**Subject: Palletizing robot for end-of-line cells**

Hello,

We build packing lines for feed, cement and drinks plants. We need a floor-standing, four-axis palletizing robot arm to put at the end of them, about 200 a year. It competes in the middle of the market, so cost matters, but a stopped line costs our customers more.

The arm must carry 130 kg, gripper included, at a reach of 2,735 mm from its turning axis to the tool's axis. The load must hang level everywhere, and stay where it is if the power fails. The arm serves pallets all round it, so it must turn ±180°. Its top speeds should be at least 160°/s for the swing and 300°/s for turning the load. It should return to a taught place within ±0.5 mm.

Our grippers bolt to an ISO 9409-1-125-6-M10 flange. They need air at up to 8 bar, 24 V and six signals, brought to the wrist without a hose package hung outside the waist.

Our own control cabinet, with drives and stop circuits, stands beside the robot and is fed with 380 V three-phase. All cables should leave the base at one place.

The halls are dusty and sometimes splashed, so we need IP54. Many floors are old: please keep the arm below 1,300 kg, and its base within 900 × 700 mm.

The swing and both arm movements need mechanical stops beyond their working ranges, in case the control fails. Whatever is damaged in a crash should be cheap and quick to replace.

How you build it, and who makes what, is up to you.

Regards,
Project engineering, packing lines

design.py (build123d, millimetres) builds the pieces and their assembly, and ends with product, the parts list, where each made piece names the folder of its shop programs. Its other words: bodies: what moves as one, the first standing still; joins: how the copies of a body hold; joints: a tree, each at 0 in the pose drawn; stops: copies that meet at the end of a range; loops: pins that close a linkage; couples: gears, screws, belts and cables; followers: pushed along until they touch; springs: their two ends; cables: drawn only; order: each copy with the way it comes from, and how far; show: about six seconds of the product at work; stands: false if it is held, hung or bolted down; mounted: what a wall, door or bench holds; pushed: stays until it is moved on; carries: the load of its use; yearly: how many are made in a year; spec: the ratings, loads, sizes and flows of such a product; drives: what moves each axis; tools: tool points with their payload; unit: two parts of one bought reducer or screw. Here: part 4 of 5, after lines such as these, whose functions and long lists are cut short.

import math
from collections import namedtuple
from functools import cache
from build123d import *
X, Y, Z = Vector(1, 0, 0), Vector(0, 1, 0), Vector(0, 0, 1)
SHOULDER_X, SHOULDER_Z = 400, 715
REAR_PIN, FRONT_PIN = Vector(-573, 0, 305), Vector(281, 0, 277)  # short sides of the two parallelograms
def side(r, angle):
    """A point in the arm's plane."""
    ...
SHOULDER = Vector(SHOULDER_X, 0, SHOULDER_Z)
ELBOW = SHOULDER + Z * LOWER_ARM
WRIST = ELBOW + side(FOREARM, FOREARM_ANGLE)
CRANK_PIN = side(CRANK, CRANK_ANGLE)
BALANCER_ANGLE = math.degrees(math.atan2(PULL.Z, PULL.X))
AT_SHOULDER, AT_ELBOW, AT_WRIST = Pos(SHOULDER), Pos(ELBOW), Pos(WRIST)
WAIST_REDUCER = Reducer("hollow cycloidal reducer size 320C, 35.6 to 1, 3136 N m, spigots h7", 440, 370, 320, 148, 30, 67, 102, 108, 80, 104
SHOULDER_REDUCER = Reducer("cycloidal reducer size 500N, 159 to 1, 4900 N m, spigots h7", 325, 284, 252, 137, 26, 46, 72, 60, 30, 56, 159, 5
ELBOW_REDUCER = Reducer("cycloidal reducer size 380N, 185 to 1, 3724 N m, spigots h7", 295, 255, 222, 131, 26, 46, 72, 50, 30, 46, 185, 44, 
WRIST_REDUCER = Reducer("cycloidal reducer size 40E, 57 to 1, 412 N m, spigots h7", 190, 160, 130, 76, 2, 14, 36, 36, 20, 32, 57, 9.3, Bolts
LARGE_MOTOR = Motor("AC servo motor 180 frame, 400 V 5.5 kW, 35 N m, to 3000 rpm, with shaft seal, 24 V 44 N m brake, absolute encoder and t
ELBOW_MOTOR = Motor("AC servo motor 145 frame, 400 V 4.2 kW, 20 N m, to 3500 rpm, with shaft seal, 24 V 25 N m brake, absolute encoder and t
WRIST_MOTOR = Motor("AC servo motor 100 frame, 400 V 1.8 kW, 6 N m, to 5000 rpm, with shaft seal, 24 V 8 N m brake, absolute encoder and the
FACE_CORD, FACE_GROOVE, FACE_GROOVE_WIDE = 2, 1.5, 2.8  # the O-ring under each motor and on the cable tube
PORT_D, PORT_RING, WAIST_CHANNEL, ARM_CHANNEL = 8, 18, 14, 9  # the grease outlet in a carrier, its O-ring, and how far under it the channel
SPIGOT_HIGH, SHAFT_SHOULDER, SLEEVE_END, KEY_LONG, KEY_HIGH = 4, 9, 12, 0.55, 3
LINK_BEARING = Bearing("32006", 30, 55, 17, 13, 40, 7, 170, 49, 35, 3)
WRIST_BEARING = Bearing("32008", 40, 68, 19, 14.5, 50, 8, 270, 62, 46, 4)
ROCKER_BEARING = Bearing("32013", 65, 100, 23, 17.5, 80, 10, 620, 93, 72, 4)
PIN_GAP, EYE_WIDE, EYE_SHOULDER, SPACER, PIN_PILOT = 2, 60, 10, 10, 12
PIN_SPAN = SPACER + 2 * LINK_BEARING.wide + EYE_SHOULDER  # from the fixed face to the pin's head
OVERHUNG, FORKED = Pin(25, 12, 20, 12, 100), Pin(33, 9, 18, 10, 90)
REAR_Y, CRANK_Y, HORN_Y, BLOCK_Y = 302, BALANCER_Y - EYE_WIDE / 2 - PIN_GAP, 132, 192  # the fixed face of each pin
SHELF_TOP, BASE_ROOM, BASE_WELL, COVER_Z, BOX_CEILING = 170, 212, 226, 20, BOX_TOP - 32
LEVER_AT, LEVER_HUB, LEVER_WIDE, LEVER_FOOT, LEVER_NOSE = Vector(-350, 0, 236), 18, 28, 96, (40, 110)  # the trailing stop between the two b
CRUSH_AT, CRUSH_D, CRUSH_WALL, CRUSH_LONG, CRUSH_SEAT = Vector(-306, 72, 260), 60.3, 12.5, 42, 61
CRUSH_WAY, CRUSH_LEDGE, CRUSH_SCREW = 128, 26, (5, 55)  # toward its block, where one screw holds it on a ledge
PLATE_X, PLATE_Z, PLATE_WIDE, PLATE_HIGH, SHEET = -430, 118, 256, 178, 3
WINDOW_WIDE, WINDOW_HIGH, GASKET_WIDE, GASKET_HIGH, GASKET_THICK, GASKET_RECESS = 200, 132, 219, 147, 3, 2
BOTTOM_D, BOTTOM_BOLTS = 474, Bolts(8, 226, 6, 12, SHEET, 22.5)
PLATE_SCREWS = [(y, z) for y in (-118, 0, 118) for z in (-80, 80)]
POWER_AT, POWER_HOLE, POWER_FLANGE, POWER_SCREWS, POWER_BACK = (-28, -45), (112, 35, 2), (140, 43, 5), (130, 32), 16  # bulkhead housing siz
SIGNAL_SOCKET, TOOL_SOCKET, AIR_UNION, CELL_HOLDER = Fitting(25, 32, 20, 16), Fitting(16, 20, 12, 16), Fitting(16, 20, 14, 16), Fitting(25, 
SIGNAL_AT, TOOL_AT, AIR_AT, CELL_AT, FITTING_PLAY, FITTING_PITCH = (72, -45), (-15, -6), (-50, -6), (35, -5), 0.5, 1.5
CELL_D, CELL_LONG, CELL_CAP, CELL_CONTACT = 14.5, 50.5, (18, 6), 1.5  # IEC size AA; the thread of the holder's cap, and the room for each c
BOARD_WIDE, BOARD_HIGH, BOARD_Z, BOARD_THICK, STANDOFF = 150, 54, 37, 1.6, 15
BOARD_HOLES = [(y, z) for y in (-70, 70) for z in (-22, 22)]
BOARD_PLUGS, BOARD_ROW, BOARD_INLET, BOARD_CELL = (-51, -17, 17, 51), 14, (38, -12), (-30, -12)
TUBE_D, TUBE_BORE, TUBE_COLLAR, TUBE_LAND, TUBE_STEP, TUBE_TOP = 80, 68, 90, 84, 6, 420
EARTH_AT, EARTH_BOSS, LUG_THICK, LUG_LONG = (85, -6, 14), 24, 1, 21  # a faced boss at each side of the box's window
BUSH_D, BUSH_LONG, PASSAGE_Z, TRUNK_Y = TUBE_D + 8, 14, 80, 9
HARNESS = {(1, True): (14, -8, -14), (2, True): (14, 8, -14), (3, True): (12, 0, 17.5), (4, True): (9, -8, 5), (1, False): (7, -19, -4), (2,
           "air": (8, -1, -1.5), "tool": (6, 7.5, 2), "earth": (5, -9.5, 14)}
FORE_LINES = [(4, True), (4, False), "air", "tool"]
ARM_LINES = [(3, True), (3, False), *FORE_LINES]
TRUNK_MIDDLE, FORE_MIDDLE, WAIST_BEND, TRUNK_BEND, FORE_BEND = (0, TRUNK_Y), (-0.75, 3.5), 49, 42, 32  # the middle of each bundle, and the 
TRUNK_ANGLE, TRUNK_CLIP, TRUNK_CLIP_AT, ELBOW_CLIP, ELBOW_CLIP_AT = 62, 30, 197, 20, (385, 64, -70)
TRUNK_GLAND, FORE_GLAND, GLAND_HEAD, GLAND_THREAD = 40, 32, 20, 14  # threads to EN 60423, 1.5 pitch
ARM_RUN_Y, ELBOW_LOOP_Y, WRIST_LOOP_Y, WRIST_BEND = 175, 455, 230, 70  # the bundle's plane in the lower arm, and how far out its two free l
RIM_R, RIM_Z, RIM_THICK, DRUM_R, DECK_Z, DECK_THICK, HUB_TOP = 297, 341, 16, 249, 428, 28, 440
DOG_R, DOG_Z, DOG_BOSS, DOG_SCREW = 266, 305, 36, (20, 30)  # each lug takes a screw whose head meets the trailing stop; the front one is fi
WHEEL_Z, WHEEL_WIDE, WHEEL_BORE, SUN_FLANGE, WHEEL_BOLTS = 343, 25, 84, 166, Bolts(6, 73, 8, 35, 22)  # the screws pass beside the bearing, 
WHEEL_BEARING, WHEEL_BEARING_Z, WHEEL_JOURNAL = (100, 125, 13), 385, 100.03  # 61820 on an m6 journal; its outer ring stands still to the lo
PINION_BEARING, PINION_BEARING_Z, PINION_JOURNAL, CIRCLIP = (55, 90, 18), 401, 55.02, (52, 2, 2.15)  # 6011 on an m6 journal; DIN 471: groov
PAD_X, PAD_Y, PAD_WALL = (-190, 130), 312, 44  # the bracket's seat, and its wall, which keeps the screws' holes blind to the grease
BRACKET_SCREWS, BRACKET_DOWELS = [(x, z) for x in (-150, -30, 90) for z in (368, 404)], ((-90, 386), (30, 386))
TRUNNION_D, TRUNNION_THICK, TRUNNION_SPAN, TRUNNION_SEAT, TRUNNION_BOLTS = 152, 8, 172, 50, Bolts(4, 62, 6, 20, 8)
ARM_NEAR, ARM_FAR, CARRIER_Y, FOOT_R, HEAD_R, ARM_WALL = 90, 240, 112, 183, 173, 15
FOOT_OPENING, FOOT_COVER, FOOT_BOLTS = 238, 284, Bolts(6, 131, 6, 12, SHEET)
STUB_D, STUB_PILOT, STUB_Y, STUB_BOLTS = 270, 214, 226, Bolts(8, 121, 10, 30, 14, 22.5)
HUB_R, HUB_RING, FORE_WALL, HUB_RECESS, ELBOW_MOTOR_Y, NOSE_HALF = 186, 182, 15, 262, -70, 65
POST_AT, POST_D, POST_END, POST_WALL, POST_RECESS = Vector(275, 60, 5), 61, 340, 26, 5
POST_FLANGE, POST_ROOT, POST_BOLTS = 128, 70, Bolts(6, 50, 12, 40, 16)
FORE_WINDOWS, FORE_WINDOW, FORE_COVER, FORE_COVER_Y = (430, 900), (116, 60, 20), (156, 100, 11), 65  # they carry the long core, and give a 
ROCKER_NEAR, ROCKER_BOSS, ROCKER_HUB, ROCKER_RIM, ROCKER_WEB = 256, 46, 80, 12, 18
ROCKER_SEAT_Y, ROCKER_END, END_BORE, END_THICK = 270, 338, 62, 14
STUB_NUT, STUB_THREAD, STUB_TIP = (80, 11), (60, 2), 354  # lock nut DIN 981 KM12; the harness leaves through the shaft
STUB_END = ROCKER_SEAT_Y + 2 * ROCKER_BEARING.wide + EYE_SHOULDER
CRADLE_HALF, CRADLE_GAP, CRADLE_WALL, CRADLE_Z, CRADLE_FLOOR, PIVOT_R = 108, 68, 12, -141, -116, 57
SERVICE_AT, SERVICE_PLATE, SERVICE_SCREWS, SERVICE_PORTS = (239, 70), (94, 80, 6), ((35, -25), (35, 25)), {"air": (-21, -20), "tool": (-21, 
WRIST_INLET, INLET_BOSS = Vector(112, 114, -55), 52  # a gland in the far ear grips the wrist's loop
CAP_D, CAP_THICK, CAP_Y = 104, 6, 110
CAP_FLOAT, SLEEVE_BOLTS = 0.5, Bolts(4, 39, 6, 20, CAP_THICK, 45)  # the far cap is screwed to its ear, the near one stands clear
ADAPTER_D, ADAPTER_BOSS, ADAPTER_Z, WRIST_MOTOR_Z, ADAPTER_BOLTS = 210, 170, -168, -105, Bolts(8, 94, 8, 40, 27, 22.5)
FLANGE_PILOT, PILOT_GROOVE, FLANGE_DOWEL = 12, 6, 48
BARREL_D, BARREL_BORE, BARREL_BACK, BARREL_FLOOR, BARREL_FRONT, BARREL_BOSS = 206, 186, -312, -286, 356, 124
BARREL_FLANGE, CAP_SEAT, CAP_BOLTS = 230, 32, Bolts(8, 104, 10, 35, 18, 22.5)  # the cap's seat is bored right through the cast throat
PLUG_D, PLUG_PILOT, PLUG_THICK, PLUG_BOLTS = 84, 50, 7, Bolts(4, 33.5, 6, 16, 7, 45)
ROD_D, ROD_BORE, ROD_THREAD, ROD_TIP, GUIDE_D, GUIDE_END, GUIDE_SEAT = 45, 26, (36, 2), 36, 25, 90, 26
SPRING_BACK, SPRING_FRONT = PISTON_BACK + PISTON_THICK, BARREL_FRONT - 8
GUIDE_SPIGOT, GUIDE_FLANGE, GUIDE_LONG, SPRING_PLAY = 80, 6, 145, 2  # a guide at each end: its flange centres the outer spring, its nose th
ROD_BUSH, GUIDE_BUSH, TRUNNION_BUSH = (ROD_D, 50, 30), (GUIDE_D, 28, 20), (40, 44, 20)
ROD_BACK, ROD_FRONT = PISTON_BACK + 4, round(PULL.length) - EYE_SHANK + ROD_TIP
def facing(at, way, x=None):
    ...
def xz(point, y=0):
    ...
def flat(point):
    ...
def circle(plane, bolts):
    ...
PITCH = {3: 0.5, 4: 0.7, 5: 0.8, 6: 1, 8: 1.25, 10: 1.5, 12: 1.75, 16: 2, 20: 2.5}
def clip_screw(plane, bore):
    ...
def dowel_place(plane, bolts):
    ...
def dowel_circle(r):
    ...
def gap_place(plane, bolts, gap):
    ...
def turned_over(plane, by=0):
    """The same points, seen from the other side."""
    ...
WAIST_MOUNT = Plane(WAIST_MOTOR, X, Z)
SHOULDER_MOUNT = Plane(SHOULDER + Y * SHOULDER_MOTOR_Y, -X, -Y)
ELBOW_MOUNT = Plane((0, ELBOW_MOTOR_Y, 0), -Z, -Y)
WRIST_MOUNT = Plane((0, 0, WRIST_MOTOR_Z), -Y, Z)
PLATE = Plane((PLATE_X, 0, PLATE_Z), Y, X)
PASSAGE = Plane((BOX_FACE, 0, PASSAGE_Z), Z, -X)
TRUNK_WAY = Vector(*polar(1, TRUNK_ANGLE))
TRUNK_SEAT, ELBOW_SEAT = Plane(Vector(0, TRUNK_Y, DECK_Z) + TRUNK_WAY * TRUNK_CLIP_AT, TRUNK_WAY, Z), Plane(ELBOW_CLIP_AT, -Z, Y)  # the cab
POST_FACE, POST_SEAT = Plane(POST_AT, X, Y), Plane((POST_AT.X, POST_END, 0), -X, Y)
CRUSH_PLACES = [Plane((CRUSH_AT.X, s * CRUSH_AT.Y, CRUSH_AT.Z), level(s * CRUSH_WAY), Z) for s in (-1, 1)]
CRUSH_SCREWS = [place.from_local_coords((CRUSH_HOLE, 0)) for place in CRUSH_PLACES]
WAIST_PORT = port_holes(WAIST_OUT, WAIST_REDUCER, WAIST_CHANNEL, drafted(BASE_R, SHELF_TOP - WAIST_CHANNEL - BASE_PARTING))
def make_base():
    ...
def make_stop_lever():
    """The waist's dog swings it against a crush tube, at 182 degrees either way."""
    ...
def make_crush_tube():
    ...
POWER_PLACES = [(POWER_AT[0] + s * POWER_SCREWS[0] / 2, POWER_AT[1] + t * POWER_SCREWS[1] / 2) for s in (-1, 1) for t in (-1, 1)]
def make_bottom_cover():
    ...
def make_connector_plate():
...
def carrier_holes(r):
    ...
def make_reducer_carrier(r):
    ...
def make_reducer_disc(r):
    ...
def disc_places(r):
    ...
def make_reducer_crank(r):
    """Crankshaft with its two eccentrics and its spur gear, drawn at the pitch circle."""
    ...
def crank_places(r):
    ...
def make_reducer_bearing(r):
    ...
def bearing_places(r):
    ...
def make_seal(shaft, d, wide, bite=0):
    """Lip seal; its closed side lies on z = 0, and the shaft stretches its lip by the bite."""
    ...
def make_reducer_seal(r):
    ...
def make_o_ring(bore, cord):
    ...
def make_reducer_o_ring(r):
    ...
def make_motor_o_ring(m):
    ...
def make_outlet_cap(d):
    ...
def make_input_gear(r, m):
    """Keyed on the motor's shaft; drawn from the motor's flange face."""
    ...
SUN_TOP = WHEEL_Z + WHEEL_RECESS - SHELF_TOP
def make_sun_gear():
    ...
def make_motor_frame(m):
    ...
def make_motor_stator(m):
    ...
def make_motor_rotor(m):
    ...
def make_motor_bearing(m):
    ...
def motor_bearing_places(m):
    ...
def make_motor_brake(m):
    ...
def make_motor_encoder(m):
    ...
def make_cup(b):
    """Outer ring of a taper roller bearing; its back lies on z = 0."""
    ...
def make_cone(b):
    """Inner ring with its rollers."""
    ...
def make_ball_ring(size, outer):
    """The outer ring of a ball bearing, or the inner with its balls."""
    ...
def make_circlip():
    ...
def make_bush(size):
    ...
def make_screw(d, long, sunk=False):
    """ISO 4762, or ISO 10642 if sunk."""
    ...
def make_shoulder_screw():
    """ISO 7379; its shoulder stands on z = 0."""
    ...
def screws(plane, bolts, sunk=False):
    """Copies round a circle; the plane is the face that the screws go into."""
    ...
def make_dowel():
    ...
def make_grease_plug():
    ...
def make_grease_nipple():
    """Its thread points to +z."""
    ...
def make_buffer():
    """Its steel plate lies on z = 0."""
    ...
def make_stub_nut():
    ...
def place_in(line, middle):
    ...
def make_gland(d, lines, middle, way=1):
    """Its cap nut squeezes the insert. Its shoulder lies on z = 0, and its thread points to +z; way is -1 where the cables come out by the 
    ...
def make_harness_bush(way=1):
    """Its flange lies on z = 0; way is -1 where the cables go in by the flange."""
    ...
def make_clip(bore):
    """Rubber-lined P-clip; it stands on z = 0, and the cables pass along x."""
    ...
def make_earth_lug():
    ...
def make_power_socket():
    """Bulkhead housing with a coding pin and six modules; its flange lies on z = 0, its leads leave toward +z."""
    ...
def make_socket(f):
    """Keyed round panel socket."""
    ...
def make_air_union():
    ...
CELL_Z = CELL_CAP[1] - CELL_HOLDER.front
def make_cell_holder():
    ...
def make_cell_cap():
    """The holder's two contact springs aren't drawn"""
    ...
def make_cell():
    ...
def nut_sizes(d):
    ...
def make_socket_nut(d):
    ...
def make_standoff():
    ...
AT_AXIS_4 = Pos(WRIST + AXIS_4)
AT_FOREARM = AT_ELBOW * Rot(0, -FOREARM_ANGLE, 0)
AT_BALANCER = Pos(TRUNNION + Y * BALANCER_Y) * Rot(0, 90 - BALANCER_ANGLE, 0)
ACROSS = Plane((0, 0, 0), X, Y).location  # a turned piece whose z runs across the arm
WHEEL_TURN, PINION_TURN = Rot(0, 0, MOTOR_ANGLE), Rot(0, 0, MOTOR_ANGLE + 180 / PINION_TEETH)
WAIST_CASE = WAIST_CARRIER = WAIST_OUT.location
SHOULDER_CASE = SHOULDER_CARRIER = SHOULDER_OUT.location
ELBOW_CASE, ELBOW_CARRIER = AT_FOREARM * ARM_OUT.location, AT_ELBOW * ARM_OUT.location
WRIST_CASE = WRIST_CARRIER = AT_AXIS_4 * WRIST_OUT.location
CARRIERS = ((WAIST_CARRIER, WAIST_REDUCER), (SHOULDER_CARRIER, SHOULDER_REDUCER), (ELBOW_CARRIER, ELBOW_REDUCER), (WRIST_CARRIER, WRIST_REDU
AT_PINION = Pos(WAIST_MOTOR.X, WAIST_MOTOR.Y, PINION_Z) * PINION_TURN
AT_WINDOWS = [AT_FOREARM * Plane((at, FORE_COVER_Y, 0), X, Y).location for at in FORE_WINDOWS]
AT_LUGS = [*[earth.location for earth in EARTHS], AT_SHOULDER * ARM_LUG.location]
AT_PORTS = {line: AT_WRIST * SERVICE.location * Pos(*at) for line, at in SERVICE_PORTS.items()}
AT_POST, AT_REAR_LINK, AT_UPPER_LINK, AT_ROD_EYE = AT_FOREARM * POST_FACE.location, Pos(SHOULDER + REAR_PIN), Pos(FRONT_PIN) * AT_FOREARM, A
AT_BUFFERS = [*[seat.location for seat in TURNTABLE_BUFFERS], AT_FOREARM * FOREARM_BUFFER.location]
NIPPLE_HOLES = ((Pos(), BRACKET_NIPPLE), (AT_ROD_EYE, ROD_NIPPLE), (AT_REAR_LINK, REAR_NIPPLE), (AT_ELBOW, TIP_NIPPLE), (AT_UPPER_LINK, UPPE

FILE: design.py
# The motor side of each reducer has two plugs, to fill and to vent; the old grease leaves through the carrier, by the third
GREASE_HOLES = ((Pos(), WAIST_GREASE + SHOULDER_GREASE), (AT_FOREARM, ELBOW_GREASE), (AT_AXIS_4, WRIST_GREASE), (Pos(), WAIST_PORT[:1]), (AT_SHOULDER, SHOULDER_PORT[:1] + ELBOW_PORT[:1]), (WRIST_CARRIER, [FLANGE_PORT]))
MOTOR_1, MOTOR_2, MOTOR_3, MOTOR_4 = WAIST_MOUNT.location, SHOULDER_MOUNT.location, AT_FOREARM * ELBOW_MOUNT.location, AT_AXIS_4 * WRIST_MOUNT.location
# The five pinned joints: where, the fixed face, the body that holds the pin, the body and the piece that hold the bearings
PIVOTS = ((SHOULDER + REAR_PIN, REAR_Y, "rear link", "turntable", "Link bracket-1"), (SHOULDER + CRANK_PIN, CRANK_Y, "lower arm", "rod", "Rod eye-1"), (ELBOW + REAR_PIN, REAR_Y, "rocker", "rear link", "Rear link-1"),
          (ELBOW + FRONT_PIN, BLOCK_Y, "upper link", "rocker", "Rocker-1"), (WRIST + FRONT_PIN, HORN_Y, "wrist", "upper link", "Upper link-1"))
AT_PIVOTS = [Pos(at + Y * y) * ACROSS for at, y, *_ in PIVOTS]
FLIP, ON_GROOVE = Rot(180, 0, 0), Pos(0, 0, FACE_CORD / 2 - FACE_GROOVE)


def pair(place, z0, z1, outward=True):
    """Two copies that look away from each other, or toward each other."""
    return [place * Pos(0, 0, z) * (FLIP if flipped else Location()) for z, flipped in ((z0, outward), (z1, not outward))]


LINK_PAIRS = [p for at in AT_PIVOTS for p in pair(at, SPACER + LINK_BEARING.wide, SPACER + LINK_BEARING.wide + EYE_SHOULDER)]
ROCKER_PAIR, WRIST_PAIR = pair(AT_ELBOW * ACROSS, ROCKER_FLOOR, ROCKER_FLOOR + EYE_SHOULDER), pair(AT_WRIST * ACROSS, -WRIST_SEAT_Y, WRIST_SEAT_Y)


def seal_pair(place, b, near, far):
    """Both closed sides look to the far side, so the near seal lets grease out."""
    return [place * Pos(0, 0, z) * FLIP for z in (near + b.seal_wide, far)]


def case_screws(r):
    return screws(turned_over(Plane.XY, r.seat), r.case)


def carrier_screws(r):
    return screws(turned_over(Plane.XY), r.out._replace(start=-r.out.start))


def input_screw(m):
    return Pos(0, 0, -m.stub - SLEEVE_END) * FLIP * make_screw(m.tapped, INPUT_SCREW[m.tapped])


def hole_places(holes):
    return [facing(h.at, h.way).location for h in holes]


def on_plate(at, z=-SHEET):
    return PLATE.location * Pos(*at, z)


GREASE_PLUGS = [at * p for at, holes in GREASE_HOLES for p in hole_places(holes)]
NIPPLES = [at * hole_places(holes)[0] * Pos(0, 0, -0.2) for at, holes in NIPPLE_HOLES]  # the taper thread seals before the hexagon seats


INPUT_SCREW, PINION_SCREW, SHAFT_SCREW = {12: 35, 10: 30, 6: 25}, (12, 120), (16, 40)


# ================================================================ harness
def lane(points, a, b):
    """One cable's way in a bundle that follows these points."""
    ways = [(q - p).normalized() for p, q in zip(points, points[1:])]
    frame = facing(points[0], ways[0])
    shift = frame.x_dir * a + frame.y_dir * b
    out = [points[0] + shift]
    for p, before, after in zip(points[1:], ways, ways[1:] + ways[-1:]):
        mitre = before + after
        out.append(p + shift - before * (shift.dot(mitre) / before.dot(mitre)))
        shift -= mitre * (2 * shift.dot(mitre) / mitre.dot(mitre))
    return out


def run(body, d, points, bend=None, onward=None, corner=0):
    """Points and directions along straights that meet in bends of three and a half diameters, or of their bundle's radius; from that corner on they move with the onward body."""
    ways = [(q - p).normalized() for p, q in zip(points, points[1:])]
    bends = bend if isinstance(bend, list) else [bend or 3.5 * d] * len(points)
    out = [(points[0], ways[0])]
    for p, before, after, r in zip(points[1:], ways, ways[1:], bends[1:]):
        back = max(r * math.tan(math.radians(before.get_angle(after)) / 2), 8)
        out += [(p - before * back, before), (p + after * back, after)]
    return [[onward if onward and k >= 2 * corner - 1 else body, [round(v, 1) for v in p], [round(v, 3) for v in way]] for k, (p, way) in enumerate([*out, (points[-1], ways[-1])])]


def on(place, *points):
    return [(place * Pos(*p)).position for p in points]


def plug_end(place, m, k, out=0):
    y, long = m.plugs[k]
    return on(place, (m.square / 2 + long + out, y, m.long - m.plugs_back))[0]


def bundle():
    """The way of the lines for axes 3 and 4: over the deck, in along the shoulder's axis, up the lower arm and out along the elbow's axis; in an arch that twists with the elbow
    to the stop post, behind all links; through the forearm; and in a loop, half as long again as its widest span, to the wrist."""
    start, clip, over = Vector(0, TRUNK_Y, 400), TRUNK_SEAT.origin + Z * (TRUNK_CLIP / 2 + SHEET), POST_END + TRUNK_CLIP / 2 + SHEET
    inlet, outlet = FORE_WINDOWS
    return {"deck": [start, start + Z * 125, clip - TRUNK_WAY * 45, clip + TRUNK_WAY * 100, Vector(SHOULDER_X, 370, clip.Z), SHOULDER + Y * 370, SHOULDER + Y * 310],
            "arm": [SHOULDER + Y * (ARM_FAR + SHEET + GLAND_HEAD), SHOULDER + Y * ARM_RUN_Y, ELBOW + Y * ARM_RUN_Y, ELBOW + Y * (STUB_TIP + GLAND_HEAD)],
            "arch": on(AT_FOREARM, (0, ELBOW_LOOP_Y, 0), (110, ELBOW_LOOP_Y, 0), (POST_AT.X - 60, over, 0), (POST_AT.X + 90, over, 0)),
            "forearm": on(AT_FOREARM, (inlet, over, 0), (inlet, 0, 0), (outlet, 0, 0), (outlet, WRIST_LOOP_Y, 0)),
            "wrist": [WRIST + xz(flat(WRIST_INLET), y) for y in (WRIST_LOOP_Y, CRADLE_GAP)]}


def lanes(a, b):
    """The same stretches, for one place in the bundle."""
    points = iter(lane(sum(bundle().values(), []), a, b))
    return {name: [next(points) for _ in stretch] for name, stretch in bundle().items()}


def gland_place(stretch, k, at):
    """A gland round the straight from that corner, turned with the bundle; all are screwed in from the far side."""
    shift = lanes(1, 0)[stretch][k] - bundle()[stretch][k]
    return Plane(xz(flat(bundle()[stretch][k]), at), xz(flat(shift)), -Y).location


def from_plate(line):
    """Through the box and up into the waist's hollow."""
    d, x, y = HARNESS[line]
    if line == "earth":
        lead = on(AT_LUGS[1], (LUG_LONG, 0, 3.2), (LUG_LONG + 22, 0, 3.2), (LUG_LONG + 22, 0, -50))
    elif line in SERVICE_PORTS:
        lead = on(on_plate(AIR_AT if line == "air" else TOOL_AT, AIR_UNION.long), (0, 0, 0), (0, 0, 40))
    elif line[1]:
        lead = on(on_plate(POWER_AT, POWER_BACK), *[({1: -30, 4: -10, 3: 10, 2: 30}[line[0]], 0, z) for z in (0, 40)])
    else:
        lead = on(on_plate((BOARD_PLUGS[line[0] - 1], BOARD_Z + BOARD_ROW), STANDOFF + BOARD_THICK + 8), (0, 0, 0), (0, 0, 45))
    return run("base", d, [*lead, Vector(-280 if d > 8 else -295, y, PASSAGE_Z - x), Vector(x, y, PASSAGE_Z - x), Vector(x, y, 200)], [3.5 * d] * (len(lead) + 1) + [WAIST_BEND])


def to_turntable(axis, power):
    """From the waist's hollow to motor 1 or 2; on every motor plug 0 takes power and plug 1 the encoder."""
    (d, x, y), k, motor = HARNESS[axis, power], 0 if power else 1, (MOTOR_1, MOTOR_2)[axis - 1]
    top, end = Vector(x, y, 400), plug_end(motor, LARGE_MOTOR, k)
    out = plug_end(motor, LARGE_MOTOR, k, 52 if power else 95 if axis == 1 else 30)
    high = end.Z - 40 * (axis == 1 and not power)
    rise = [Vector(x, y, high)] if power else [top + Z * 70, Vector(x, -40, 560), Vector(x, -40, high)]
    across = [Vector(out.X, rise[-1].Y, high)] if axis == 1 else [Vector(130, rise[-1].Y, high), Vector(out.X - 20, -130, high)]
    return run("turntable", d, [top, *rise, *across, out, end])


def to_arm(line):
    """From the waist's hollow along the bundle, to the lower arm's earth lug, motor 3 or the wrist."""
    d, way, k = HARNESS[line][0], lanes(*place_in(line, TRUNK_MIDDLE)), 0 if line in ((3, True), (4, True)) else 1
    through = run("turntable", d, way["deck"], TRUNK_BEND)
    if line == "earth":
        return through + run("lower arm", d, [way["arm"][0], way["arm"][0] - Y * 49, *on(AT_LUGS[2], (LUG_LONG + 25, 0, 3.2), (LUG_LONG, 0, 3.2))])
    through += run("lower arm", d, way["arm"], TRUNK_BEND)
    arch = [xz(flat(way["arm"][-1]), STUB_TIP + GLAND_HEAD + 20), *way["arch"]]
    if line not in FORE_LINES:
        (cx, cy), (_, y, z) = (ELBOW_CLIP_AT[0] + (-3.5, 6)[k], ELBOW_CLIP_AT[1] + ELBOW_CLIP / 2 + SHEET), (AT_FOREARM.inverse() * Pos(arch[-1])).position
        down = on(AT_FOREARM, (cx, y, z), (cx, cy, z), (cx, cy, -128), (cx, (-140, -170)[k], -128))
        return through + run("forearm", d, [*arch[:-1], *down, plug_end(MOTOR_3, ELBOW_MOTOR, k, (46, 80)[k]), plug_end(MOTOR_3, ELBOW_MOTOR, k)], TRUNK_BEND)
    fore = lanes(*place_in(line, FORE_MIDDLE))
    top, inside = fore["wrist"]
    if line in SERVICE_PORTS:
        wrist = [inside - Y * 42, *on(AT_PORTS[line], (-55, 0, SHEET + AIR_UNION.long + 34), (0, 0, SHEET + AIR_UNION.long + 34), (0, 0, SHEET + AIR_UNION.long))]
    else:
        wrist = [inside - Y * 78, WRIST + ((152, -100, 45), (138, -85, 89))[k], plug_end(MOTOR_4, WRIST_MOTOR, k, (52, 40)[k]), plug_end(MOTOR_4, WRIST_MOTOR, k)]
    bends = [TRUNK_BEND] * len(arch) + [FORE_BEND] * 3 + [WRIST_BEND] * 2 + [3.5 * d] * len(wrist)
    return through + run("forearm", d, [*arch, *fore["forearm"], top, *wrist], bends, "wrist", len(arch) + 4)


def cable(line):
    onward = to_arm(line) if line in (*ARM_LINES, "earth") else to_turntable(*line)
    return {"d": HARNESS[line][0], "finish": {"earth": "green plastic", "air": "black plastic"}.get(line, "black rubber"), "through": from_plate(line) + onward}


def box_leads():
    """The earth from the power socket to the base, and the board's leads from the signal socket and the cell."""
    earth = [*on(on_plate(POWER_AT, POWER_BACK), (-48, 0, 0), (-48, 0, 45)), *on(AT_LUGS[0], (LUG_LONG + 40, 0, -55), (LUG_LONG + 40, 0, 3.2), (LUG_LONG, 0, 3.2))]
    to_board = lambda at, f, plug, z: on(PLATE.location, (*at, f.long), (*at, z), *[(plug[0], BOARD_Z + plug[1], deep) for deep in (z, STANDOFF + BOARD_THICK + 8)])
    return [{"d": d, "finish": finish, "through": run("base", d, points)} for d, finish, points in
            ((5, "green plastic", earth), (7, "black rubber", to_board(SIGNAL_AT, SIGNAL_SOCKET, BOARD_INLET, 52)), (3, "black rubber", to_board(CELL_AT, CELL_HOLDER, BOARD_CELL, 72)))]


AT_FOOT_GLAND, AT_HEAD_GLAND = gland_place("arm", 0, ARM_FAR + SHEET), gland_place("arm", 3, STUB_TIP)

AT_INLET, AT_OUTLET, AT_WRIST_GLAND = gland_place("forearm", 1, FORE_COVER_Y + SHEET), gland_place("forearm", 2, FORE_COVER_Y + SHEET), gland_place("wrist", 1, WRIST_INLET.Y)


if __name__ == "__main__":
    link_seal, wrist_seal, large_seal = (make_seal(b.seal, b.d, b.seal_wide) for b in (LINK_BEARING, WRIST_BEARING, ROCKER_BEARING))
    assembly = Compound(children=[
        make_base(),  # Base-1
        Pos(0, 0, COVER_Z - SHEET) * make_bottom_cover(),  # Bottom cover-1
        *screws(Plane(Z * COVER_Z, X, -Z), BOTTOM_BOLTS),  # Cover screw
        *[PLATE.location * Pos(*at, -SHEET) * FLIP * make_screw(6, 12) for at in PLATE_SCREWS],  # Cover screw
        *[AT_SHOULDER * s for s in screws(FOOT_FACE, FOOT_BOLTS)],  # Cover screw
        *[facing(clip_screw(seat, bore) + seat.z_dir * SHEET, seat.z_dir).location * make_screw(6, 12) for seat, bore in ((TRUNK_SEAT, TRUNK_CLIP), (Plane(AT_FOREARM * ELBOW_SEAT.location), ELBOW_CLIP))],  # Cover screw
        *[at * Pos(0, 0, LUG_THICK) * make_screw(6, 12) for at in AT_LUGS],  # Cover screw
        *[AT_FOREARM * Pos(at + Y * SHEET) * ACROSS * make_screw(6, 12) for at in WINDOW_SCREWS],  # Cover screw
        *[AT_WRIST * SERVICE.location * Pos(*at) * FLIP * make_screw(6, 12) for at in SERVICE_SCREWS],  # Cover screw
        AT_FOREARM * Pos(clip_screw(POST_SEAT, TRUNK_CLIP) + Y * SHEET) * ACROSS * make_screw(6, 12),  # Cover screw-36
        *[at * make_earth_lug() for at in AT_LUGS],  # Earth lug
        Pos(LEVER_AT) * make_stop_lever(),  # Stop lever-1
        Pos(LEVER_AT) * make_shoulder_screw(),  # Lever screw-1
        Pos(DOGS[0]) * FLIP * make_screw(*DOG_SCREW),  # Stop dog-1
        *[place.location * make_crush_tube() for place in CRUSH_PLACES],  # Crush tube
        *[Pos(at + Z * CRUSH_LONG) * make_screw(*CRUSH_SCREW) for at in CRUSH_SCREWS],  # Tube screw
        *[at * make_buffer() for at in AT_BUFFERS],  # Stop buffer
        AT_POST * make_stop_post(),  # Stop post-1
        *[AT_FOREARM * s for s in screws(POST_FACE, POST_BOLTS)],  # Post screw
        AT_POST * Pos(0, 0, POST_STEP) * make_stop_sleeve(),  # Stop sleeve-1
        PASSAGE.location * make_harness_bush(-1),  # Box bush-1
        Pos(0, 0, HUB_TOP) * make_harness_bush(),  # Harness bush-1
        *[at * make_clip(TRUNK_CLIP) for at in (TRUNK_SEAT.location, AT_FOREARM * POST_SEAT.location)],  # Trunk clip
        AT_FOREARM * ELBOW_SEAT.location * make_clip(ELBOW_CLIP),  # Elbow clip-1
        PLATE.location * Pos(0, 0, GASKET_RECESS - GASKET_THICK) * make_plate_gasket(),  # Plate gasket-1
        PLATE.location * Pos(0, 0, -SHEET) * make_connector_plate(),  # Connector plate-1
        on_plate(POWER_AT) * make_power_socket(),  # Power socket-1
        *[on_plate(at, -SHEET - POWER_FLANGE[2]) * FLIP * make_screw(4, 12) for at in POWER_PLACES],  # Socket screw
        on_plate(SIGNAL_AT) * make_socket(SIGNAL_SOCKET),  # Panel socket-1
        *[at * make_socket(TOOL_SOCKET) for at in (on_plate(TOOL_AT), AT_PORTS["tool"])],  # Tool socket
        *[at * make_air_union() for at in (on_plate(AIR_AT), AT_PORTS["air"])],  # Air union
        on_plate(CELL_AT) * make_cell_holder(),  # Cell holder-1
        on_plate(CELL_AT) * make_cell_cap(),  # Cell cap-1
        on_plate(CELL_AT, CELL_Z + CELL_CONTACT - SHEET) * make_cell(),  # Backup cell-1
        *[on_plate(at, 0) * make_socket_nut(SIGNAL_SOCKET.d) for at in (SIGNAL_AT, CELL_AT)],  # Socket nut
        *[at * Pos(0, 0, SHEET) * make_socket_nut(AIR_UNION.d) for at in (on_plate(AIR_AT), on_plate(TOOL_AT), *AT_PORTS.values())],  # Fitting nut
        *[PLATE.location * Pos(y, BOARD_Z + z) * make_standoff() for y, z in BOARD_HOLES],  # Standoff
        PLATE.location * Pos(0, BOARD_Z, STANDOFF) * make_encoder_board(),  # Encoder board-1
        *[p * make_screw(3, 8) for side_ in (0, 1) for y, z in BOARD_HOLES for p in [pair(PLATE.location * Pos(y, BOARD_Z + z), -SHEET, STANDOFF + BOARD_THICK)[side_]]],  # Board screw
        Pos(0, 0, SHELF_TOP) * make_cable_tube(),  # Cable tube-1
        Pos(0, 0, TUBE_TOP) * make_tube_grommet(),  # Tube grommet-1
        Pos(0, 0, SHELF_TOP) * ON_GROOVE * make_o_ring(TUBE_LAND, FACE_CORD),  # Tube O-ring-1
        *[p * ON_GROOVE * make_motor_o_ring(LARGE_MOTOR) for p in (MOTOR_1, MOTOR_2)],  # Large motor O-ring
        MOTOR_3 * ON_GROOVE * make_motor_o_ring(ELBOW_MOTOR),  # Elbow motor O-ring-1
        MOTOR_4 * ON_GROOVE * make_motor_o_ring(WRIST_MOTOR),  # Wrist motor O-ring-1
        *[p * Pos(0, 0, 1) * make_outlet_cap(SHOULDER_REDUCER.outlet) for p in (SHOULDER_CARRIER, ELBOW_CARRIER)],  # Outlet cap
        *[at * Pos(gap_place(Plane.XY, r.out, r.port)) * ON_GROOVE * make_o_ring(PORT_RING, FACE_CORD) for at, r in CARRIERS[:3]],  # Port O-ring
        WRIST_CARRIER * Pos(0, 0, PILOT_GROOVE + FACE_GROOVE_WIDE / 2) * make_o_ring(PILOT_RING, FACE_CORD),  # Flange O-ring-1
        make_turntable(),  # Turntable-1
        Pos(0, 0, SEAL_TOP) * FLIP * large_seal,  # Large seal-1
        *[p * large_seal for p in seal_pair(AT_ELBOW * ACROSS, ROCKER_BEARING, ROCKER_NEAR + 2, ROCKER_END - 1)],  # Large seal
        Pos(0, 0, WHEEL_BEARING_Z) * make_ball_ring(WHEEL_BEARING, True),  # Gear bearing outer ring-1
        Pos(0, 0, WHEEL_BEARING_Z) * make_ball_ring(WHEEL_BEARING, False),  # Gear bearing inner ring-1
        WAIST_CARRIER * WHEEL_TURN * make_sun_gear(),  # Waist input gear-1
        Pos(0, 0, WHEEL_Z) * WHEEL_TURN * make_centre_gear(),  # Centre gear-1
        *[WAIST_CARRIER * WHEEL_TURN * s for s in screws(Plane.XY.offset(SUN_TOP), WHEEL_BOLTS)],  # Gear screw
        AT_PINION * make_waist_pinion(),  # Waist pinion-1
        AT_PINION * Pos(0, 0, PINION_SEAT) * make_ball_ring(PINION_BEARING, True),  # Pinion bearing outer ring-1
        AT_PINION * Pos(0, 0, PINION_SEAT) * make_ball_ring(PINION_BEARING, False),  # Pinion bearing inner ring-1
        AT_PINION * Pos(0, 0, CIRCLIP_Z) * make_circlip(),  # Pinion circlip-1
        AT_PINION * FLIP * make_screw(*PINION_SCREW),  # Waist input screw-1
        WAIST_CASE * make_reducer_case(WAIST_REDUCER),  # Waist reducer case-1
        WAIST_CARRIER * make_reducer_carrier(WAIST_REDUCER),  # Waist reducer carrier-1
        *[WAIST_CARRIER * p * make_reducer_crank(WAIST_REDUCER) for p in crank_places(WAIST_REDUCER)],  # Waist reducer crank
        *[WAIST_CARRIER * p * make_reducer_disc(WAIST_REDUCER) for p in disc_places(WAIST_REDUCER)],  # Waist reducer disc
        *[WAIST_CASE * p * make_reducer_bearing(WAIST_REDUCER) for p in bearing_places(WAIST_REDUCER)],  # Waist reducer bearing
        WAIST_CASE * Pos(0, 0, WAIST_REDUCER.nose) * make_reducer_seal(WAIST_REDUCER),  # Waist reducer seal-1
        WAIST_CASE * Pos(0, 0, WAIST_REDUCER.seat + 6) * make_reducer_o_ring(WAIST_REDUCER),  # Waist reducer O-ring-1
        *[WAIST_CASE * s for s in case_screws(WAIST_REDUCER)],  # Waist case screw
        *[WAIST_CARRIER * s for s in carrier_screws(WAIST_REDUCER)],  # Waist carrier screw
        MOTOR_1 * make_motor_frame(LARGE_MOTOR),  # Waist motor frame-1
        MOTOR_1 * make_motor_stator(LARGE_MOTOR),  # Waist motor stator-1
        MOTOR_1 * PINION_TURN * make_motor_rotor(LARGE_MOTOR),  # Waist motor rotor-1
        *[MOTOR_1 * p * make_motor_bearing(LARGE_MOTOR) for p in motor_bearing_places(LARGE_MOTOR)],  # Waist motor bearing
        MOTOR_1 * make_motor_brake(LARGE_MOTOR),  # Waist motor brake-1
        MOTOR_1 * make_motor_encoder(LARGE_MOTOR),  # Waist motor encoder-1
        *[MOTOR_1 * s for s in screws(Plane.XY, LARGE_MOTOR.bolts)],  # Waist motor screw
        SHOULDER_CASE * make_reducer_case(SHOULDER_REDUCER),  # Shoulder reducer case-1
        SHOULDER_CARRIER * make_reducer_carrier(SHOULDER_REDUCER),  # Shoulder reducer carrier-1
        *[SHOULDER_CARRIER * p * make_reducer_crank(SHOULDER_REDUCER) for p in crank_places(SHOULDER_REDUCER)],  # Shoulder reducer crank
        *[SHOULDER_CARRIER * p * make_reducer_disc(SHOULDER_REDUCER) for p in disc_places(SHOULDER_REDUCER)],  # Shoulder reducer disc
        *[SHOULDER_CASE * p * make_reducer_bearing(SHOULDER_REDUCER) for p in bearing_places(SHOULDER_REDUCER)],  # Shoulder reducer bearing
        SHOULDER_CASE * Pos(0, 0, SHOULDER_REDUCER.nose) * make_reducer_seal(SHOULDER_REDUCER),  # Shoulder reducer seal-1
        SHOULDER_CASE * Pos(0, 0, SHOULDER_REDUCER.seat + 6) * make_reducer_o_ring(SHOULDER_REDUCER),  # Shoulder reducer O-ring-1
        *[SHOULDER_CASE * s for s in case_screws(SHOULDER_REDUCER)],  # Shoulder case screw
        *[SHOULDER_CARRIER * s for s in carrier_screws(SHOULDER_REDUCER)],  # Shoulder carrier screw
        MOTOR_2 * make_input_gear(SHOULDER_REDUCER, LARGE_MOTOR),  # Shoulder input gear-1
        MOTOR_2 * input_screw(LARGE_MOTOR),  # Shoulder input screw-1
        MOTOR_2 * make_motor_frame(LARGE_MOTOR),  # Shoulder motor frame-1
        MOTOR_2 * make_motor_stator(LARGE_MOTOR),  # Shoulder motor stator-1
        MOTOR_2 * make_motor_rotor(LARGE_MOTOR),  # Shoulder motor rotor-1
        *[MOTOR_2 * p * make_motor_bearing(LARGE_MOTOR) for p in motor_bearing_places(LARGE_MOTOR)],  # Shoulder motor bearing
        MOTOR_2 * make_motor_brake(LARGE_MOTOR),  # Shoulder motor brake-1
        MOTOR_2 * make_motor_encoder(LARGE_MOTOR),  # Shoulder motor encoder-1
        *[MOTOR_2 * s for s in screws(Plane.XY, LARGE_MOTOR.bolts)],  # Shoulder motor screw
        ELBOW_CASE * make_reducer_case(ELBOW_REDUCER),  # Elbow reducer case-1
        ELBOW_CARRIER * make_reducer_carrier(ELBOW_REDUCER),  # Elbow reducer carrier-1
        *[ELBOW_CARRIER * p * make_reducer_crank(ELBOW_REDUCER) for p in crank_places(ELBOW_REDUCER)],  # Elbow reducer crank
        *[ELBOW_CARRIER * p * make_reducer_disc(ELBOW_REDUCER) for p in disc_places(ELBOW_REDUCER)],  # Elbow reducer disc
        *[ELBOW_CASE * p * make_reducer_bearing(ELBOW_REDUCER) for p in bearing_places(ELBOW_REDUCER)],  # Elbow reducer bearing
        ELBOW_CASE * Pos(0, 0, ELBOW_REDUCER.nose) * make_reducer_seal(ELBOW_REDUCER),  # Elbow reducer seal-1
        ELBOW_CASE * Pos(0, 0, ELBOW_REDUCER.seat + 6) * make_reducer_o_ring(ELBOW_REDUCER),  # Elbow reducer O-ring-1
        *[ELBOW_CASE * s for s in case_screws(ELBOW_REDUCER)],  # Elbow case screw
        *[ELBOW_CARRIER * s for s in carrier_screws(ELBOW_REDUCER)],  # Elbow carrier screw
        MOTOR_3 * make_input_gear(ELBOW_REDUCER, ELBOW_MOTOR),  # Elbow input gear-1
        MOTOR_3 * input_screw(ELBOW_MOTOR),  # Elbow input screw-1
        MOTOR_3 * make_motor_frame(ELBOW_MOTOR),  # Elbow motor frame-1
        MOTOR_3 * make_motor_stator(ELBOW_MOTOR),  # Elbow motor stator-1
        MOTOR_3 * make_motor_rotor(ELBOW_MOTOR),  # Elbow motor rotor-1
        *[MOTOR_3 * p * make_motor_bearing(ELBOW_MOTOR) for p in motor_bearing_places(ELBOW_MOTOR)],  # Elbow motor bearing
        MOTOR_3 * make_motor_brake(ELBOW_MOTOR),  # Elbow motor brake-1
        MOTOR_3 * make_motor_encoder(ELBOW_MOTOR),  # Elbow motor encoder-1
        *[MOTOR_3 * s for s in screws(Plane.XY, ELBOW_MOTOR.bolts)],  # Elbow motor screw
        WRIST_CASE * make_reducer_case(WRIST_REDUCER),  # Wrist reducer case-1
        WRIST_CARRIER * make_reducer_carrier(WRIST_REDUCER),  # Wrist reducer carrier-1
        *[WRIST_CARRIER * p * make_reducer_crank(WRIST_REDUCER) for p in crank_places(WRIST_REDUCER)],  # Wrist reducer crank
        *[WRIST_CARRIER * p * make_reducer_disc(WRIST_REDUCER) for p in disc_places(WRIST_REDUCER)],  # Wrist reducer disc
        *[WRIST_CASE * p * make_reducer_bearing(WRIST_REDUCER) for p in bearing_places(WRIST_REDUCER)],  # Wrist reducer bearing
        WRIST_CASE * Pos(0, 0, WRIST_REDUCER.nose) * make_reducer_seal(WRIST_REDUCER),  # Wrist reducer seal-1
        WRIST_CASE * Pos(0, 0, WRIST_REDUCER.seat + 6) * make_reducer_o_ring(WRIST_REDUCER),  # Wrist reducer O-ring-1
        *[WRIST_CASE * s for s in case_screws(WRIST_REDUCER)],  # Wrist case screw
        *[WRIST_CARRIER * s for s in carrier_screws(WRIST_REDUCER)],  # Wrist carrier screw
        MOTOR_4 * make_input_gear(WRIST_REDUCER, WRIST_MOTOR),  # Wrist input gear-1
        MOTOR_4 * input_screw(WRIST_MOTOR),  # Wrist input screw-1
        MOTOR_4 * make_motor_frame(WRIST_MOTOR),  # Wrist motor frame-1
        MOTOR_4 * make_motor_stator(WRIST_MOTOR),  # Wrist motor stator-1
        MOTOR_4 * make_motor_rotor(WRIST_MOTOR),  # Wrist motor rotor-1
        *[MOTOR_4 * p * make_motor_bearing(WRIST_MOTOR) for p in motor_bearing_places(WRIST_MOTOR)],  # Wrist motor bearing
        MOTOR_4 * make_motor_brake(WRIST_MOTOR),  # Wrist motor brake-1
        MOTOR_4 * make_motor_encoder(WRIST_MOTOR),  # Wrist motor encoder-1
        *[MOTOR_4 * s for s in screws(Plane.XY, WRIST_MOTOR.bolts)],  # Wrist motor screw
        *[p * Pos(dowel_place(Plane.XY, dowel_circle(r)) - Z * 12) * make_dowel() for p, r in CARRIERS],  # Dowel
        *[Pos(xz(at, PAD_Y - 12)) * ACROSS * make_dowel() for at in BRACKET_DOWELS],  # Dowel
        *[at * make_grease_plug() for at in GREASE_PLUGS],  # Grease plug
        *[at * make_grease_nipple() for at in NIPPLES],  # Grease nipple
        make_link_bracket(),  # Link bracket-1
        *[Pos(xz(at, BRACKET_FAR)) * ACROSS * make_screw(16, 55) for at in BRACKET_SCREWS],  # Bracket screw
        *[p.location * make_trunnion() for p in (NEAR_TRUNNION, FAR_TRUNNION)],  # Trunnion
        *[s for p in (NEAR_TRUNNION, FAR_TRUNNION) for s in screws(p, TRUNNION_BOLTS, True)],  # Trunnion screw
        AT_SHOULDER * make_lower_arm(),  # Lower arm-1
        AT_SHOULDER * FOOT_FACE.location * make_foot_cover(),  # Foot cover-1
        AT_FOOT_GLAND * make_gland(TRUNK_GLAND, [*ARM_LINES, "earth"], TRUNK_MIDDLE),  # Foot gland-1
        AT_FOOT_GLAND * Pos(0, 0, SHEET) * make_socket_nut(TRUNK_GLAND),  # Foot gland nut-1
        AT_HEAD_GLAND * make_gland(TRUNK_GLAND, ARM_LINES, TRUNK_MIDDLE, -1),  # Head gland-1
        *[at * make_forearm_cover() for at in AT_WINDOWS],  # Forearm cover
        *[at * make_gland(FORE_GLAND, FORE_LINES, FORE_MIDDLE) for at in (AT_INLET, AT_WRIST_GLAND)],  # Inlet gland
        AT_OUTLET * make_gland(FORE_GLAND, FORE_LINES, FORE_MIDDLE, -1),  # Outlet gland-1
        *[at * Pos(0, 0, SHEET) * make_socket_nut(FORE_GLAND) for at in (AT_INLET, AT_OUTLET)],  # Cover gland nut
        AT_SHOULDER * STUB_FACE.location * make_stub_shaft(),  # Stub shaft-1
        *[AT_SHOULDER * s for s in screws(STUB_FACE, STUB_BOLTS)],  # Stub screw
        AT_ELBOW * Pos(Y * STUB_END) * ACROSS * make_end_plate(),  # End plate-1
        AT_ELBOW * Pos(Y * (STUB_END + END_THICK)) * ACROSS * make_stub_nut(),  # Stub nut-1
        AT_FOREARM * make_forearm(),  # Forearm-1
        AT_ELBOW * make_rocker(),  # Rocker-1
        *[p * make_cup(ROCKER_BEARING) for p in ROCKER_PAIR],  # Rocker bearing cup
        *[p * make_cone(ROCKER_BEARING) for p in ROCKER_PAIR],  # Rocker bearing cone
        AT_REAR_LINK * make_rear_link(),  # Rear link-1
        AT_UPPER_LINK * make_upper_link(),  # Upper link-1
        *[p * make_cup(LINK_BEARING) for p in LINK_PAIRS],  # Link bearing cup
        *[p * make_cone(LINK_BEARING) for p in LINK_PAIRS],  # Link bearing cone
        *[p * link_seal for at in AT_PIVOTS for p in seal_pair(at, LINK_BEARING, PIN_GAP, PIN_GAP + EYE_WIDE)],  # Link seal
        *[at * make_pin_spacer() for at in AT_PIVOTS],  # Pin spacer
        *[at * make_fork_pin() for at in AT_PIVOTS[:2]],  # Fork pin
        *[at * make_link_pin() for at in AT_PIVOTS[2:]],  # Link pin
        *[at * Pos(0, 0, PIN_SPAN + FORKED.seat) * make_screw(FORKED.d, FORKED.long) for at in AT_PIVOTS[:2]],  # Fork screw
        *[at * Pos(0, 0, PIN_SPAN + OVERHUNG.seat) * make_screw(OVERHUNG.d, OVERHUNG.long) for at in AT_PIVOTS[2:]],  # Pin screw
        *[at * Pos(0, 0, SPACER + LINK_BEARING.wide) * make_link_ring() for at in AT_PIVOTS],  # Link ring
        AT_ELBOW * ACROSS * Pos(0, 0, ROCKER_FLOOR) * make_rocker_ring(),  # Rocker ring-1
        AT_WRIST * ACROSS * Pos(0, 0, -WRIST_SEAT_Y) * make_wrist_ring(),  # Wrist ring-1
        AT_WRIST * make_wrist_cradle(),  # Wrist cradle-1
        *[p * make_cup(WRIST_BEARING) for p in WRIST_PAIR],  # Wrist bearing cup
        *[p * make_cone(WRIST_BEARING) for p in WRIST_PAIR],  # Wrist bearing cone
        *[p * wrist_seal for p in seal_pair(AT_WRIST * ACROSS, WRIST_BEARING, -NOSE_HALF, NOSE_HALF)],  # Wrist seal
        AT_WRIST * ACROSS * make_wrist_shaft(),  # Wrist shaft-1
        AT_WRIST * ACROSS * make_wrist_sleeve(),  # Wrist sleeve-1
        AT_WRIST * ACROSS * Pos(0, 0, CAP_Y + CAP_THICK) * make_screw(*SHAFT_SCREW),  # Shaft screw-1
        *[AT_WRIST * s for s in screws(FAR_EAR, SLEEVE_BOLTS)],  # Sleeve screw
        AT_WRIST * SERVICE.location * make_service_plate(),  # Service plate-1
        AT_AXIS_4 * make_motor_adapter(),  # Motor adapter-1
        *[AT_WRIST * s for s in screws(CRADLE_FACE, ADAPTER_BOLTS, True)],  # Adapter screw
        WRIST_CARRIER * make_tool_flange(),  # Tool flange-1
        AT_BALANCER * make_barrel(),  # Barrel-1
        *[p * make_bush(TRUNNION_BUSH) for p in pair(AT_BALANCER * ACROSS, -BARREL_BOSS, BARREL_BOSS, False)],  # Trunnion bush
        AT_BALANCER * make_barrel_cap(),  # Barrel cap-1
        *[AT_BALANCER * s for s in screws(BARREL_MOUTH, CAP_BOLTS)],  # Cap screw
        AT_BALANCER * Pos(0, 0, BUSH_Z) * make_bush(ROD_BUSH),  # Rod bush-1
        AT_BALANCER * make_rear_plug(),  # Rear plug-1

        *[AT_BALANCER * s for s in screws(PLUG_FACE, PLUG_BOLTS, True)],  # Plug screw
        AT_BALANCER * make_guide_rod(),  # Guide rod-1
        AT_BALANCER * make_piston(),  # Piston-1
        AT_BALANCER * make_piston_rod(),  # Piston rod-1
        AT_BALANCER * Pos(0, 0, ROD_BACK) * make_bush(GUIDE_BUSH),  # Guide bush-1
        AT_ROD_EYE * make_rod_eye(),  # Rod eye-1
        AT_BALANCER * Pos(0, 0, SPRING_BACK) * make_outer_spring(),  # Outer spring-1
        AT_BALANCER * Pos(0, 0, SPRING_BACK + GUIDE_FLANGE) * make_inner_spring(),  # Inner spring-1
        *[p * make_spring_guide() for p in pair(AT_BALANCER, SPRING_BACK, SPRING_FRONT, False)],  # Spring guide
    ])


# ================================================================ product
def copies(name, *numbers):
    """Copies by number: one, a count from 1, or first and last."""
    first, last = (1, 1) if not numbers else (1, numbers[0]) if len(numbers) == 1 else numbers
    return [f"{name}-{k}" for k in range(first, last + 1)]


def ones(*names):
    return [f"{name}-1" for name in names]


def made(name, material, finish, **more):
    return {name: {"folder": name.lower().replace(" ", "_"), "material": material, "finish": finish, **more}}


def bought(name, what, material, finish, grams, **more):
    return {name: {"bought": what, "material": material, "finish": finish, "grams": round(grams), **more}}


def screw(name, d, long, sunk=False):
    return {name: {"bought": f"{'ISO10642' if sunk else 'ISO4762'} M{d}x{long}"}}


def screw_set(name, bolts, sunk=False):
    return screw(name, bolts.d, bolts.long, sunk)


def thread(male, d, start, end, pitch=None):
    return {"male": male, "d": d, "pitch": pitch or PITCH[d], "from": [round(v, 3) for v in start], "to": [round(v, 3) for v in end]}


def put(names, way=None, travel=None):
    return {"put": names, **({"from": [round(v, 5) for v in way], "travel": travel} if way else {})}


def group(name, *steps):
    return {"group": name, "steps": list(steps)}


RED, GREY, DARK, STEEL = "#b01012 paint", "#d2d3d5 paint", "#3e3f41 paint", "ground steel"
# The iron is stress-relieved, the A356 treated to T6 and the 42CrMo4 bought quenched and tempered; the shop has no step for these
IRON, ALLOY, C45, CRMO, GEAR_STEEL, SHAFTING, PLATE_STEEL = "ductile iron", "aluminium A356", "steel C45", "alloy steel 42CrMo4", "case-hardening steel 16MnCr5", "hardened shaft steel", "steel DC01"
ACETAL, CRUSH_STEEL, HARD_RUBBER = "acetal (POM)", "mild steel S235", "rubber NBR"  # the rubber is 90 Shore A
DRIVES = {"Waist": (WAIST_REDUCER, LARGE_MOTOR), "Shoulder": (SHOULDER_REDUCER, LARGE_MOTOR), "Elbow": (ELBOW_REDUCER, ELBOW_MOTOR), "Wrist": (WRIST_REDUCER, WRIST_MOTOR)}


def drive_pieces(axis):
    r, m = DRIVES[axis]
    part = lambda name, unit, share, finish=STEEL, material="steel", **more: bought(f"{axis} {name}", unit.name, material, finish, 1000 * unit.kg * share, **more)
    sun = {"threads": [thread(False, WHEEL_BOLTS.d, at, at - Z * 16) for at in circle(Plane.XY.offset(SUN_TOP), WHEEL_BOLTS)]} if axis == "Waist" else {}
    return {**part("reducer case", r, 0.2, RED if axis == "Wrist" else "blackened steel"), **part("reducer carrier", r, 0.52, threads=[thread(False, h.d, h.at, h.at + Z * h.thread) for h in carrier_holes(r)]),
            **part("reducer crank", r, 0.02), **part("reducer disc", r, 0.07), **part("reducer bearing", r, 0.03), **part("reducer seal", r, 0.002, "black rubber", "rubber NBR"),
            **part("reducer O-ring", r, 0.0002, "black rubber", "rubber NBR"), **part("input gear", r, 0.014, **sun),
            **part("motor frame", m, 0.25, DARK, "aluminium"), **part("motor stator", m, 0.42, "copper"), **part("motor rotor", m, 0.2, threads=[thread(False, m.tapped, Z * -m.stub, Z * (32 - m.stub))]),
            **part("motor bearing", m, 0.01), **part("motor brake", m, 0.1, "blackened steel"), **part("motor encoder", m, 0.01, "black plastic", "PBT-GF30"),
            **screw_set(f"{axis} case screw", r.case), **screw_set(f"{axis} carrier screw", r.out), **screw_set(f"{axis} motor screw", m.bolts),
            **screw(f"{axis} input screw", *(PINION_SCREW if axis == "Waist" else (m.tapped, INPUT_SCREW[m.tapped])))}


def bearing_pieces(name, b):
    what = f"taper roller bearing {b.name}, {b.bore} x {b.d} x {b.wide}"
    return {**bought(f"{name} bearing cup", what, "bearing steel 100Cr6", STEEL, b.grams / 3), **bought(f"{name} bearing cone", what, "bearing steel 100Cr6", STEEL, 2 * b.grams / 3)}


def seal_piece(name, b):
    return bought(name, f"radial lip seal DIN 3760, shaft {b.seal}, bore {b.d}, {b.seal_wide} wide, NBR", "rubber NBR", "black rubber", b.d * b.seal_wide / 18)


def o_ring_piece(name, bore):
    return bought(name, f"O-ring {math.ceil(bore)} x {FACE_CORD} NBR 70", "rubber NBR", "black rubber", 1)


def ball_bearing(name, number, size, grams):
    return {key: piece for ring_side in ("outer", "inner") for key, piece in bought(f"{name} {ring_side} ring", "ball bearing {}, {} x {} x {}".format(number, *size), "bearing steel 100Cr6", STEEL, grams / 2).items()}


def grommet_piece(name, hole, lines, grams):
    return bought(name, f"split multi-cable grommet with strain relief, IP54, hole {hole}, {len(lines)} cables", "rubber NBR", "black rubber", grams)


def fitting_piece(name, what, f, material, finish, grams, *threads):
    return bought(name, what, material, finish, grams, threads=[thread(True, f.d, Z * 0, Z * (SHEET + f.long), FITTING_PITCH), *threads])


def gland_piece(name, d, lines, grams):
    return bought(name, f"split cable gland M{d}x{FITTING_PITCH} with cord grip, IP65, slit insert for {len(lines)} cables", "PA6-GF30", "black plastic", grams, threads=[thread(True, d, Z * 0, Z * GLAND_THREAD, FITTING_PITCH)])


def nut_piece(name, d, grams):
    return bought(name, f"hex lock nut M{d}x{FITTING_PITCH}", "brass", "nickel", grams, threads=[thread(False, d, Z * 0, Z * nut_sizes(d)[1], FITTING_PITCH)])


def bush_piece(name, size):
    return bought(name, "wrapped composite bush {} x {} x {}".format(*size), "steel, bronze and PTFE", "bronze", 0.006 * (size[1] ** 2 - size[0] ** 2) * size[2])


def case_of(axis):
    return [*ones(f"{axis} reducer case", f"{axis} reducer seal", f"{axis} reducer O-ring"), *copies(f"{axis} reducer bearing", 2)]


def carrier_of(axis):
    return [*ones(f"{axis} reducer carrier"), *copies(f"{axis} reducer crank", 3), *copies(f"{axis} reducer disc", 2)]


def stator_of(axis):
    return [*ones(*[f"{axis} motor {part}" for part in ("frame", "stator", "brake", "encoder")]), *copies(f"{axis} motor bearing", 2)]


def reducer_of(axis):
    return [*case_of(axis), *carrier_of(axis), f"{axis} input gear-1"]


def motor_of(axis):
    return [*stator_of(axis), f"{axis} motor rotor-1"]


def screws_of(axis, kind):
    r, m = DRIVES[axis]
    return copies(f"{axis} {kind} screw", {"case": r.case, "carrier": r.out, "motor": m.bolts}[kind].n)


def fixed_side(axis):
    return [*case_of(axis), *stator_of(axis), *screws_of(axis, "case"), *screws_of(axis, "motor")]


def output_side(axis):
    return [*carrier_of(axis), *screws_of(axis, "carrier")]


def pin_of(k):
    return f"Fork pin-{k}" if k < 3 else f"Link pin-{k - 2}"


def pin_screw_of(k):
    return f"Fork screw-{k}" if k < 3 else f"Pin screw-{k - 2}"


def pivot_copies(body):
    return [name for k, (at, y, pinned, bored_body, piece) in enumerate(PIVOTS, 1) for name in
            [pin_of(k), f"Pin spacer-{k}", f"Link ring-{k}", pin_screw_of(k), *copies("Link bearing cone", 2 * k - 1, 2 * k)] * (pinned == body)
            + [*copies("Link bearing cup", 2 * k - 1, 2 * k), *copies("Link seal", 2 * k - 1, 2 * k), f"Grease nipple-{k}"] * (bored_body == body)]


def bearing_steps(name, first, seal, first_seal):
    near, far = ([put([f"{name} bearing cup-{first + k}", f"{name} bearing cone-{first + k}"], way, 110), put([f"{seal}-{first_seal + k}"], way, 90)] for k, way in enumerate((-Y, Y)))
    return [*near, put([f"{name} ring-{(first + 1) // 2}"], Y, 110), *far]


def nipple_step(k):
    return put([f"Grease nipple-{k}"], -Plane(NIPPLES[k - 1]).z_dir, 20)


def buffer_step(k):
    return put([f"Stop buffer-{k}"], Plane(AT_BUFFERS[k - 1]).z_dir, 30)


def eye_steps(k):
    return [*bearing_steps("Link", 2 * k - 1, "Link seal", 2 * k - 1), put([f"Pin spacer-{k}"], -Y, 30), nipple_step(k)]


def pin_steps(k):
    return [put([pin_of(k)], Y, 150), put([pin_screw_of(k)], Y, 160)]


def motor_steps(axis, way, o_ring):
    """The input gear is sold with the reducer and so goes in with it; in the works, and to change a motor, it is screwed to the motor first and passes the spigot's bore"""
    return [put([o_ring], way, 40), put(motor_of(axis), way, 450), put(screws_of(axis, "motor"), way, 400), put(ones(f"{axis} input screw"), -way, 160)]


def hinge(name, on_body, moves, at, axis, **more):
    return {"name": name, "type": "hinge", "on": on_body, "moves": moves, "at": list(at), "axis": list(axis), **more}


ALONG = side(1, BALANCER_ANGLE)
CELL_BOX = "panel battery holder for one AA cell, with screw cap, IP67"
CELL_THREAD = (CELL_CAP[0], Z * -CELL_HOLDER.front)
# Shoulder and elbow are limited together: the forearm stays between 25 degrees above level and 100 below. Just beyond, at 26.5 and 100.7, the stop post meets the rocker:
# 18 degrees short of the upper link's dead centre, and 4 short of where that link would meet the lower arm
FOREARM_UP, SHOULDER_RANGE, ELBOW_RANGE = 25, (-45, 90), (-55, 90)


def grease_steps(first, last):
    return [put([f"Grease plug-{k}"], -Plane(GREASE_PLUGS[k - 1]).z_dir, 30) for k in range(first, last + 1)]


product = {
    "name": "Four-axis palletizing robot, 130 kg, 2735 mm",
    "yearly": 200,
    "pieces": {
        **made("Base", IRON, RED), **made("Turntable", IRON, GREY), **made("Link bracket", IRON, GREY), **made("Lower arm", IRON, RED), **made("Forearm", ALLOY, RED), **made("Rocker", IRON, RED),
        **made("Rear link", IRON, RED), **made("Upper link", ALLOY, RED), **made("Barrel", IRON, DARK),
        **made("Wrist cradle", ALLOY, RED, threads=[thread(False, FORE_GLAND, WRIST_INLET, WRIST_INLET - Y * INLET_THREAD, FITTING_PITCH)]),
        **made("Rod eye", IRON, DARK, threads=[thread(False, ROD_THREAD[0], Z * EYE_END, Z * (EYE_END + ROD_EYE_THREAD), ROD_THREAD[1])]),
        **made("Bottom cover", PLATE_STEEL, RED), **made("Connector plate", PLATE_STEEL, RED), **made("Foot cover", PLATE_STEEL, RED), **made("Encoder board", "FR4", "green plastic"),
        **made("Cable tube", C45, "blackened steel"), **made("Centre gear", GEAR_STEEL, "steel"), **made("Waist pinion", GEAR_STEEL, "steel"), **made("End plate", C45, "blackened steel"),
        **made("Stub shaft", IRON, "blackened steel", threads=[thread(True, STUB_THREAD[0], Z * STUB_TOP, Z * (NUT_Z - 1), STUB_THREAD[1]), thread(False, TRUNK_GLAND, Z * STUB_TOP, Z * STUB_INSIDE, FITTING_PITCH)]),
        **made("Link pin", CRMO, "blackened steel"), **made("Fork pin", CRMO, "blackened steel"), **made("Pin spacer", CRMO, "blackened steel"), **made("Wrist shaft", CRMO, RED), **made("Wrist sleeve", CRMO, RED),
        **made("Motor adapter", "aluminium 6061-T6", RED), **made("Tool flange", C45, DARK), **made("Trunnion", IRON, GREY), **made("Barrel cap", C45, DARK),
        **made("Rear plug", C45, DARK), **made("Guide rod", SHAFTING, STEEL), **made("Spring guide", ACETAL, "white plastic"), **made("Stop lever", IRON, "black paint"),
        **made("Forearm cover", PLATE_STEEL, RED), **made("Service plate", PLATE_STEEL, RED), **made("Crush tube", CRUSH_STEEL, "blackened steel"), **made("Stop post", IRON, RED), **made("Stop sleeve", HARD_RUBBER, "black rubber"),
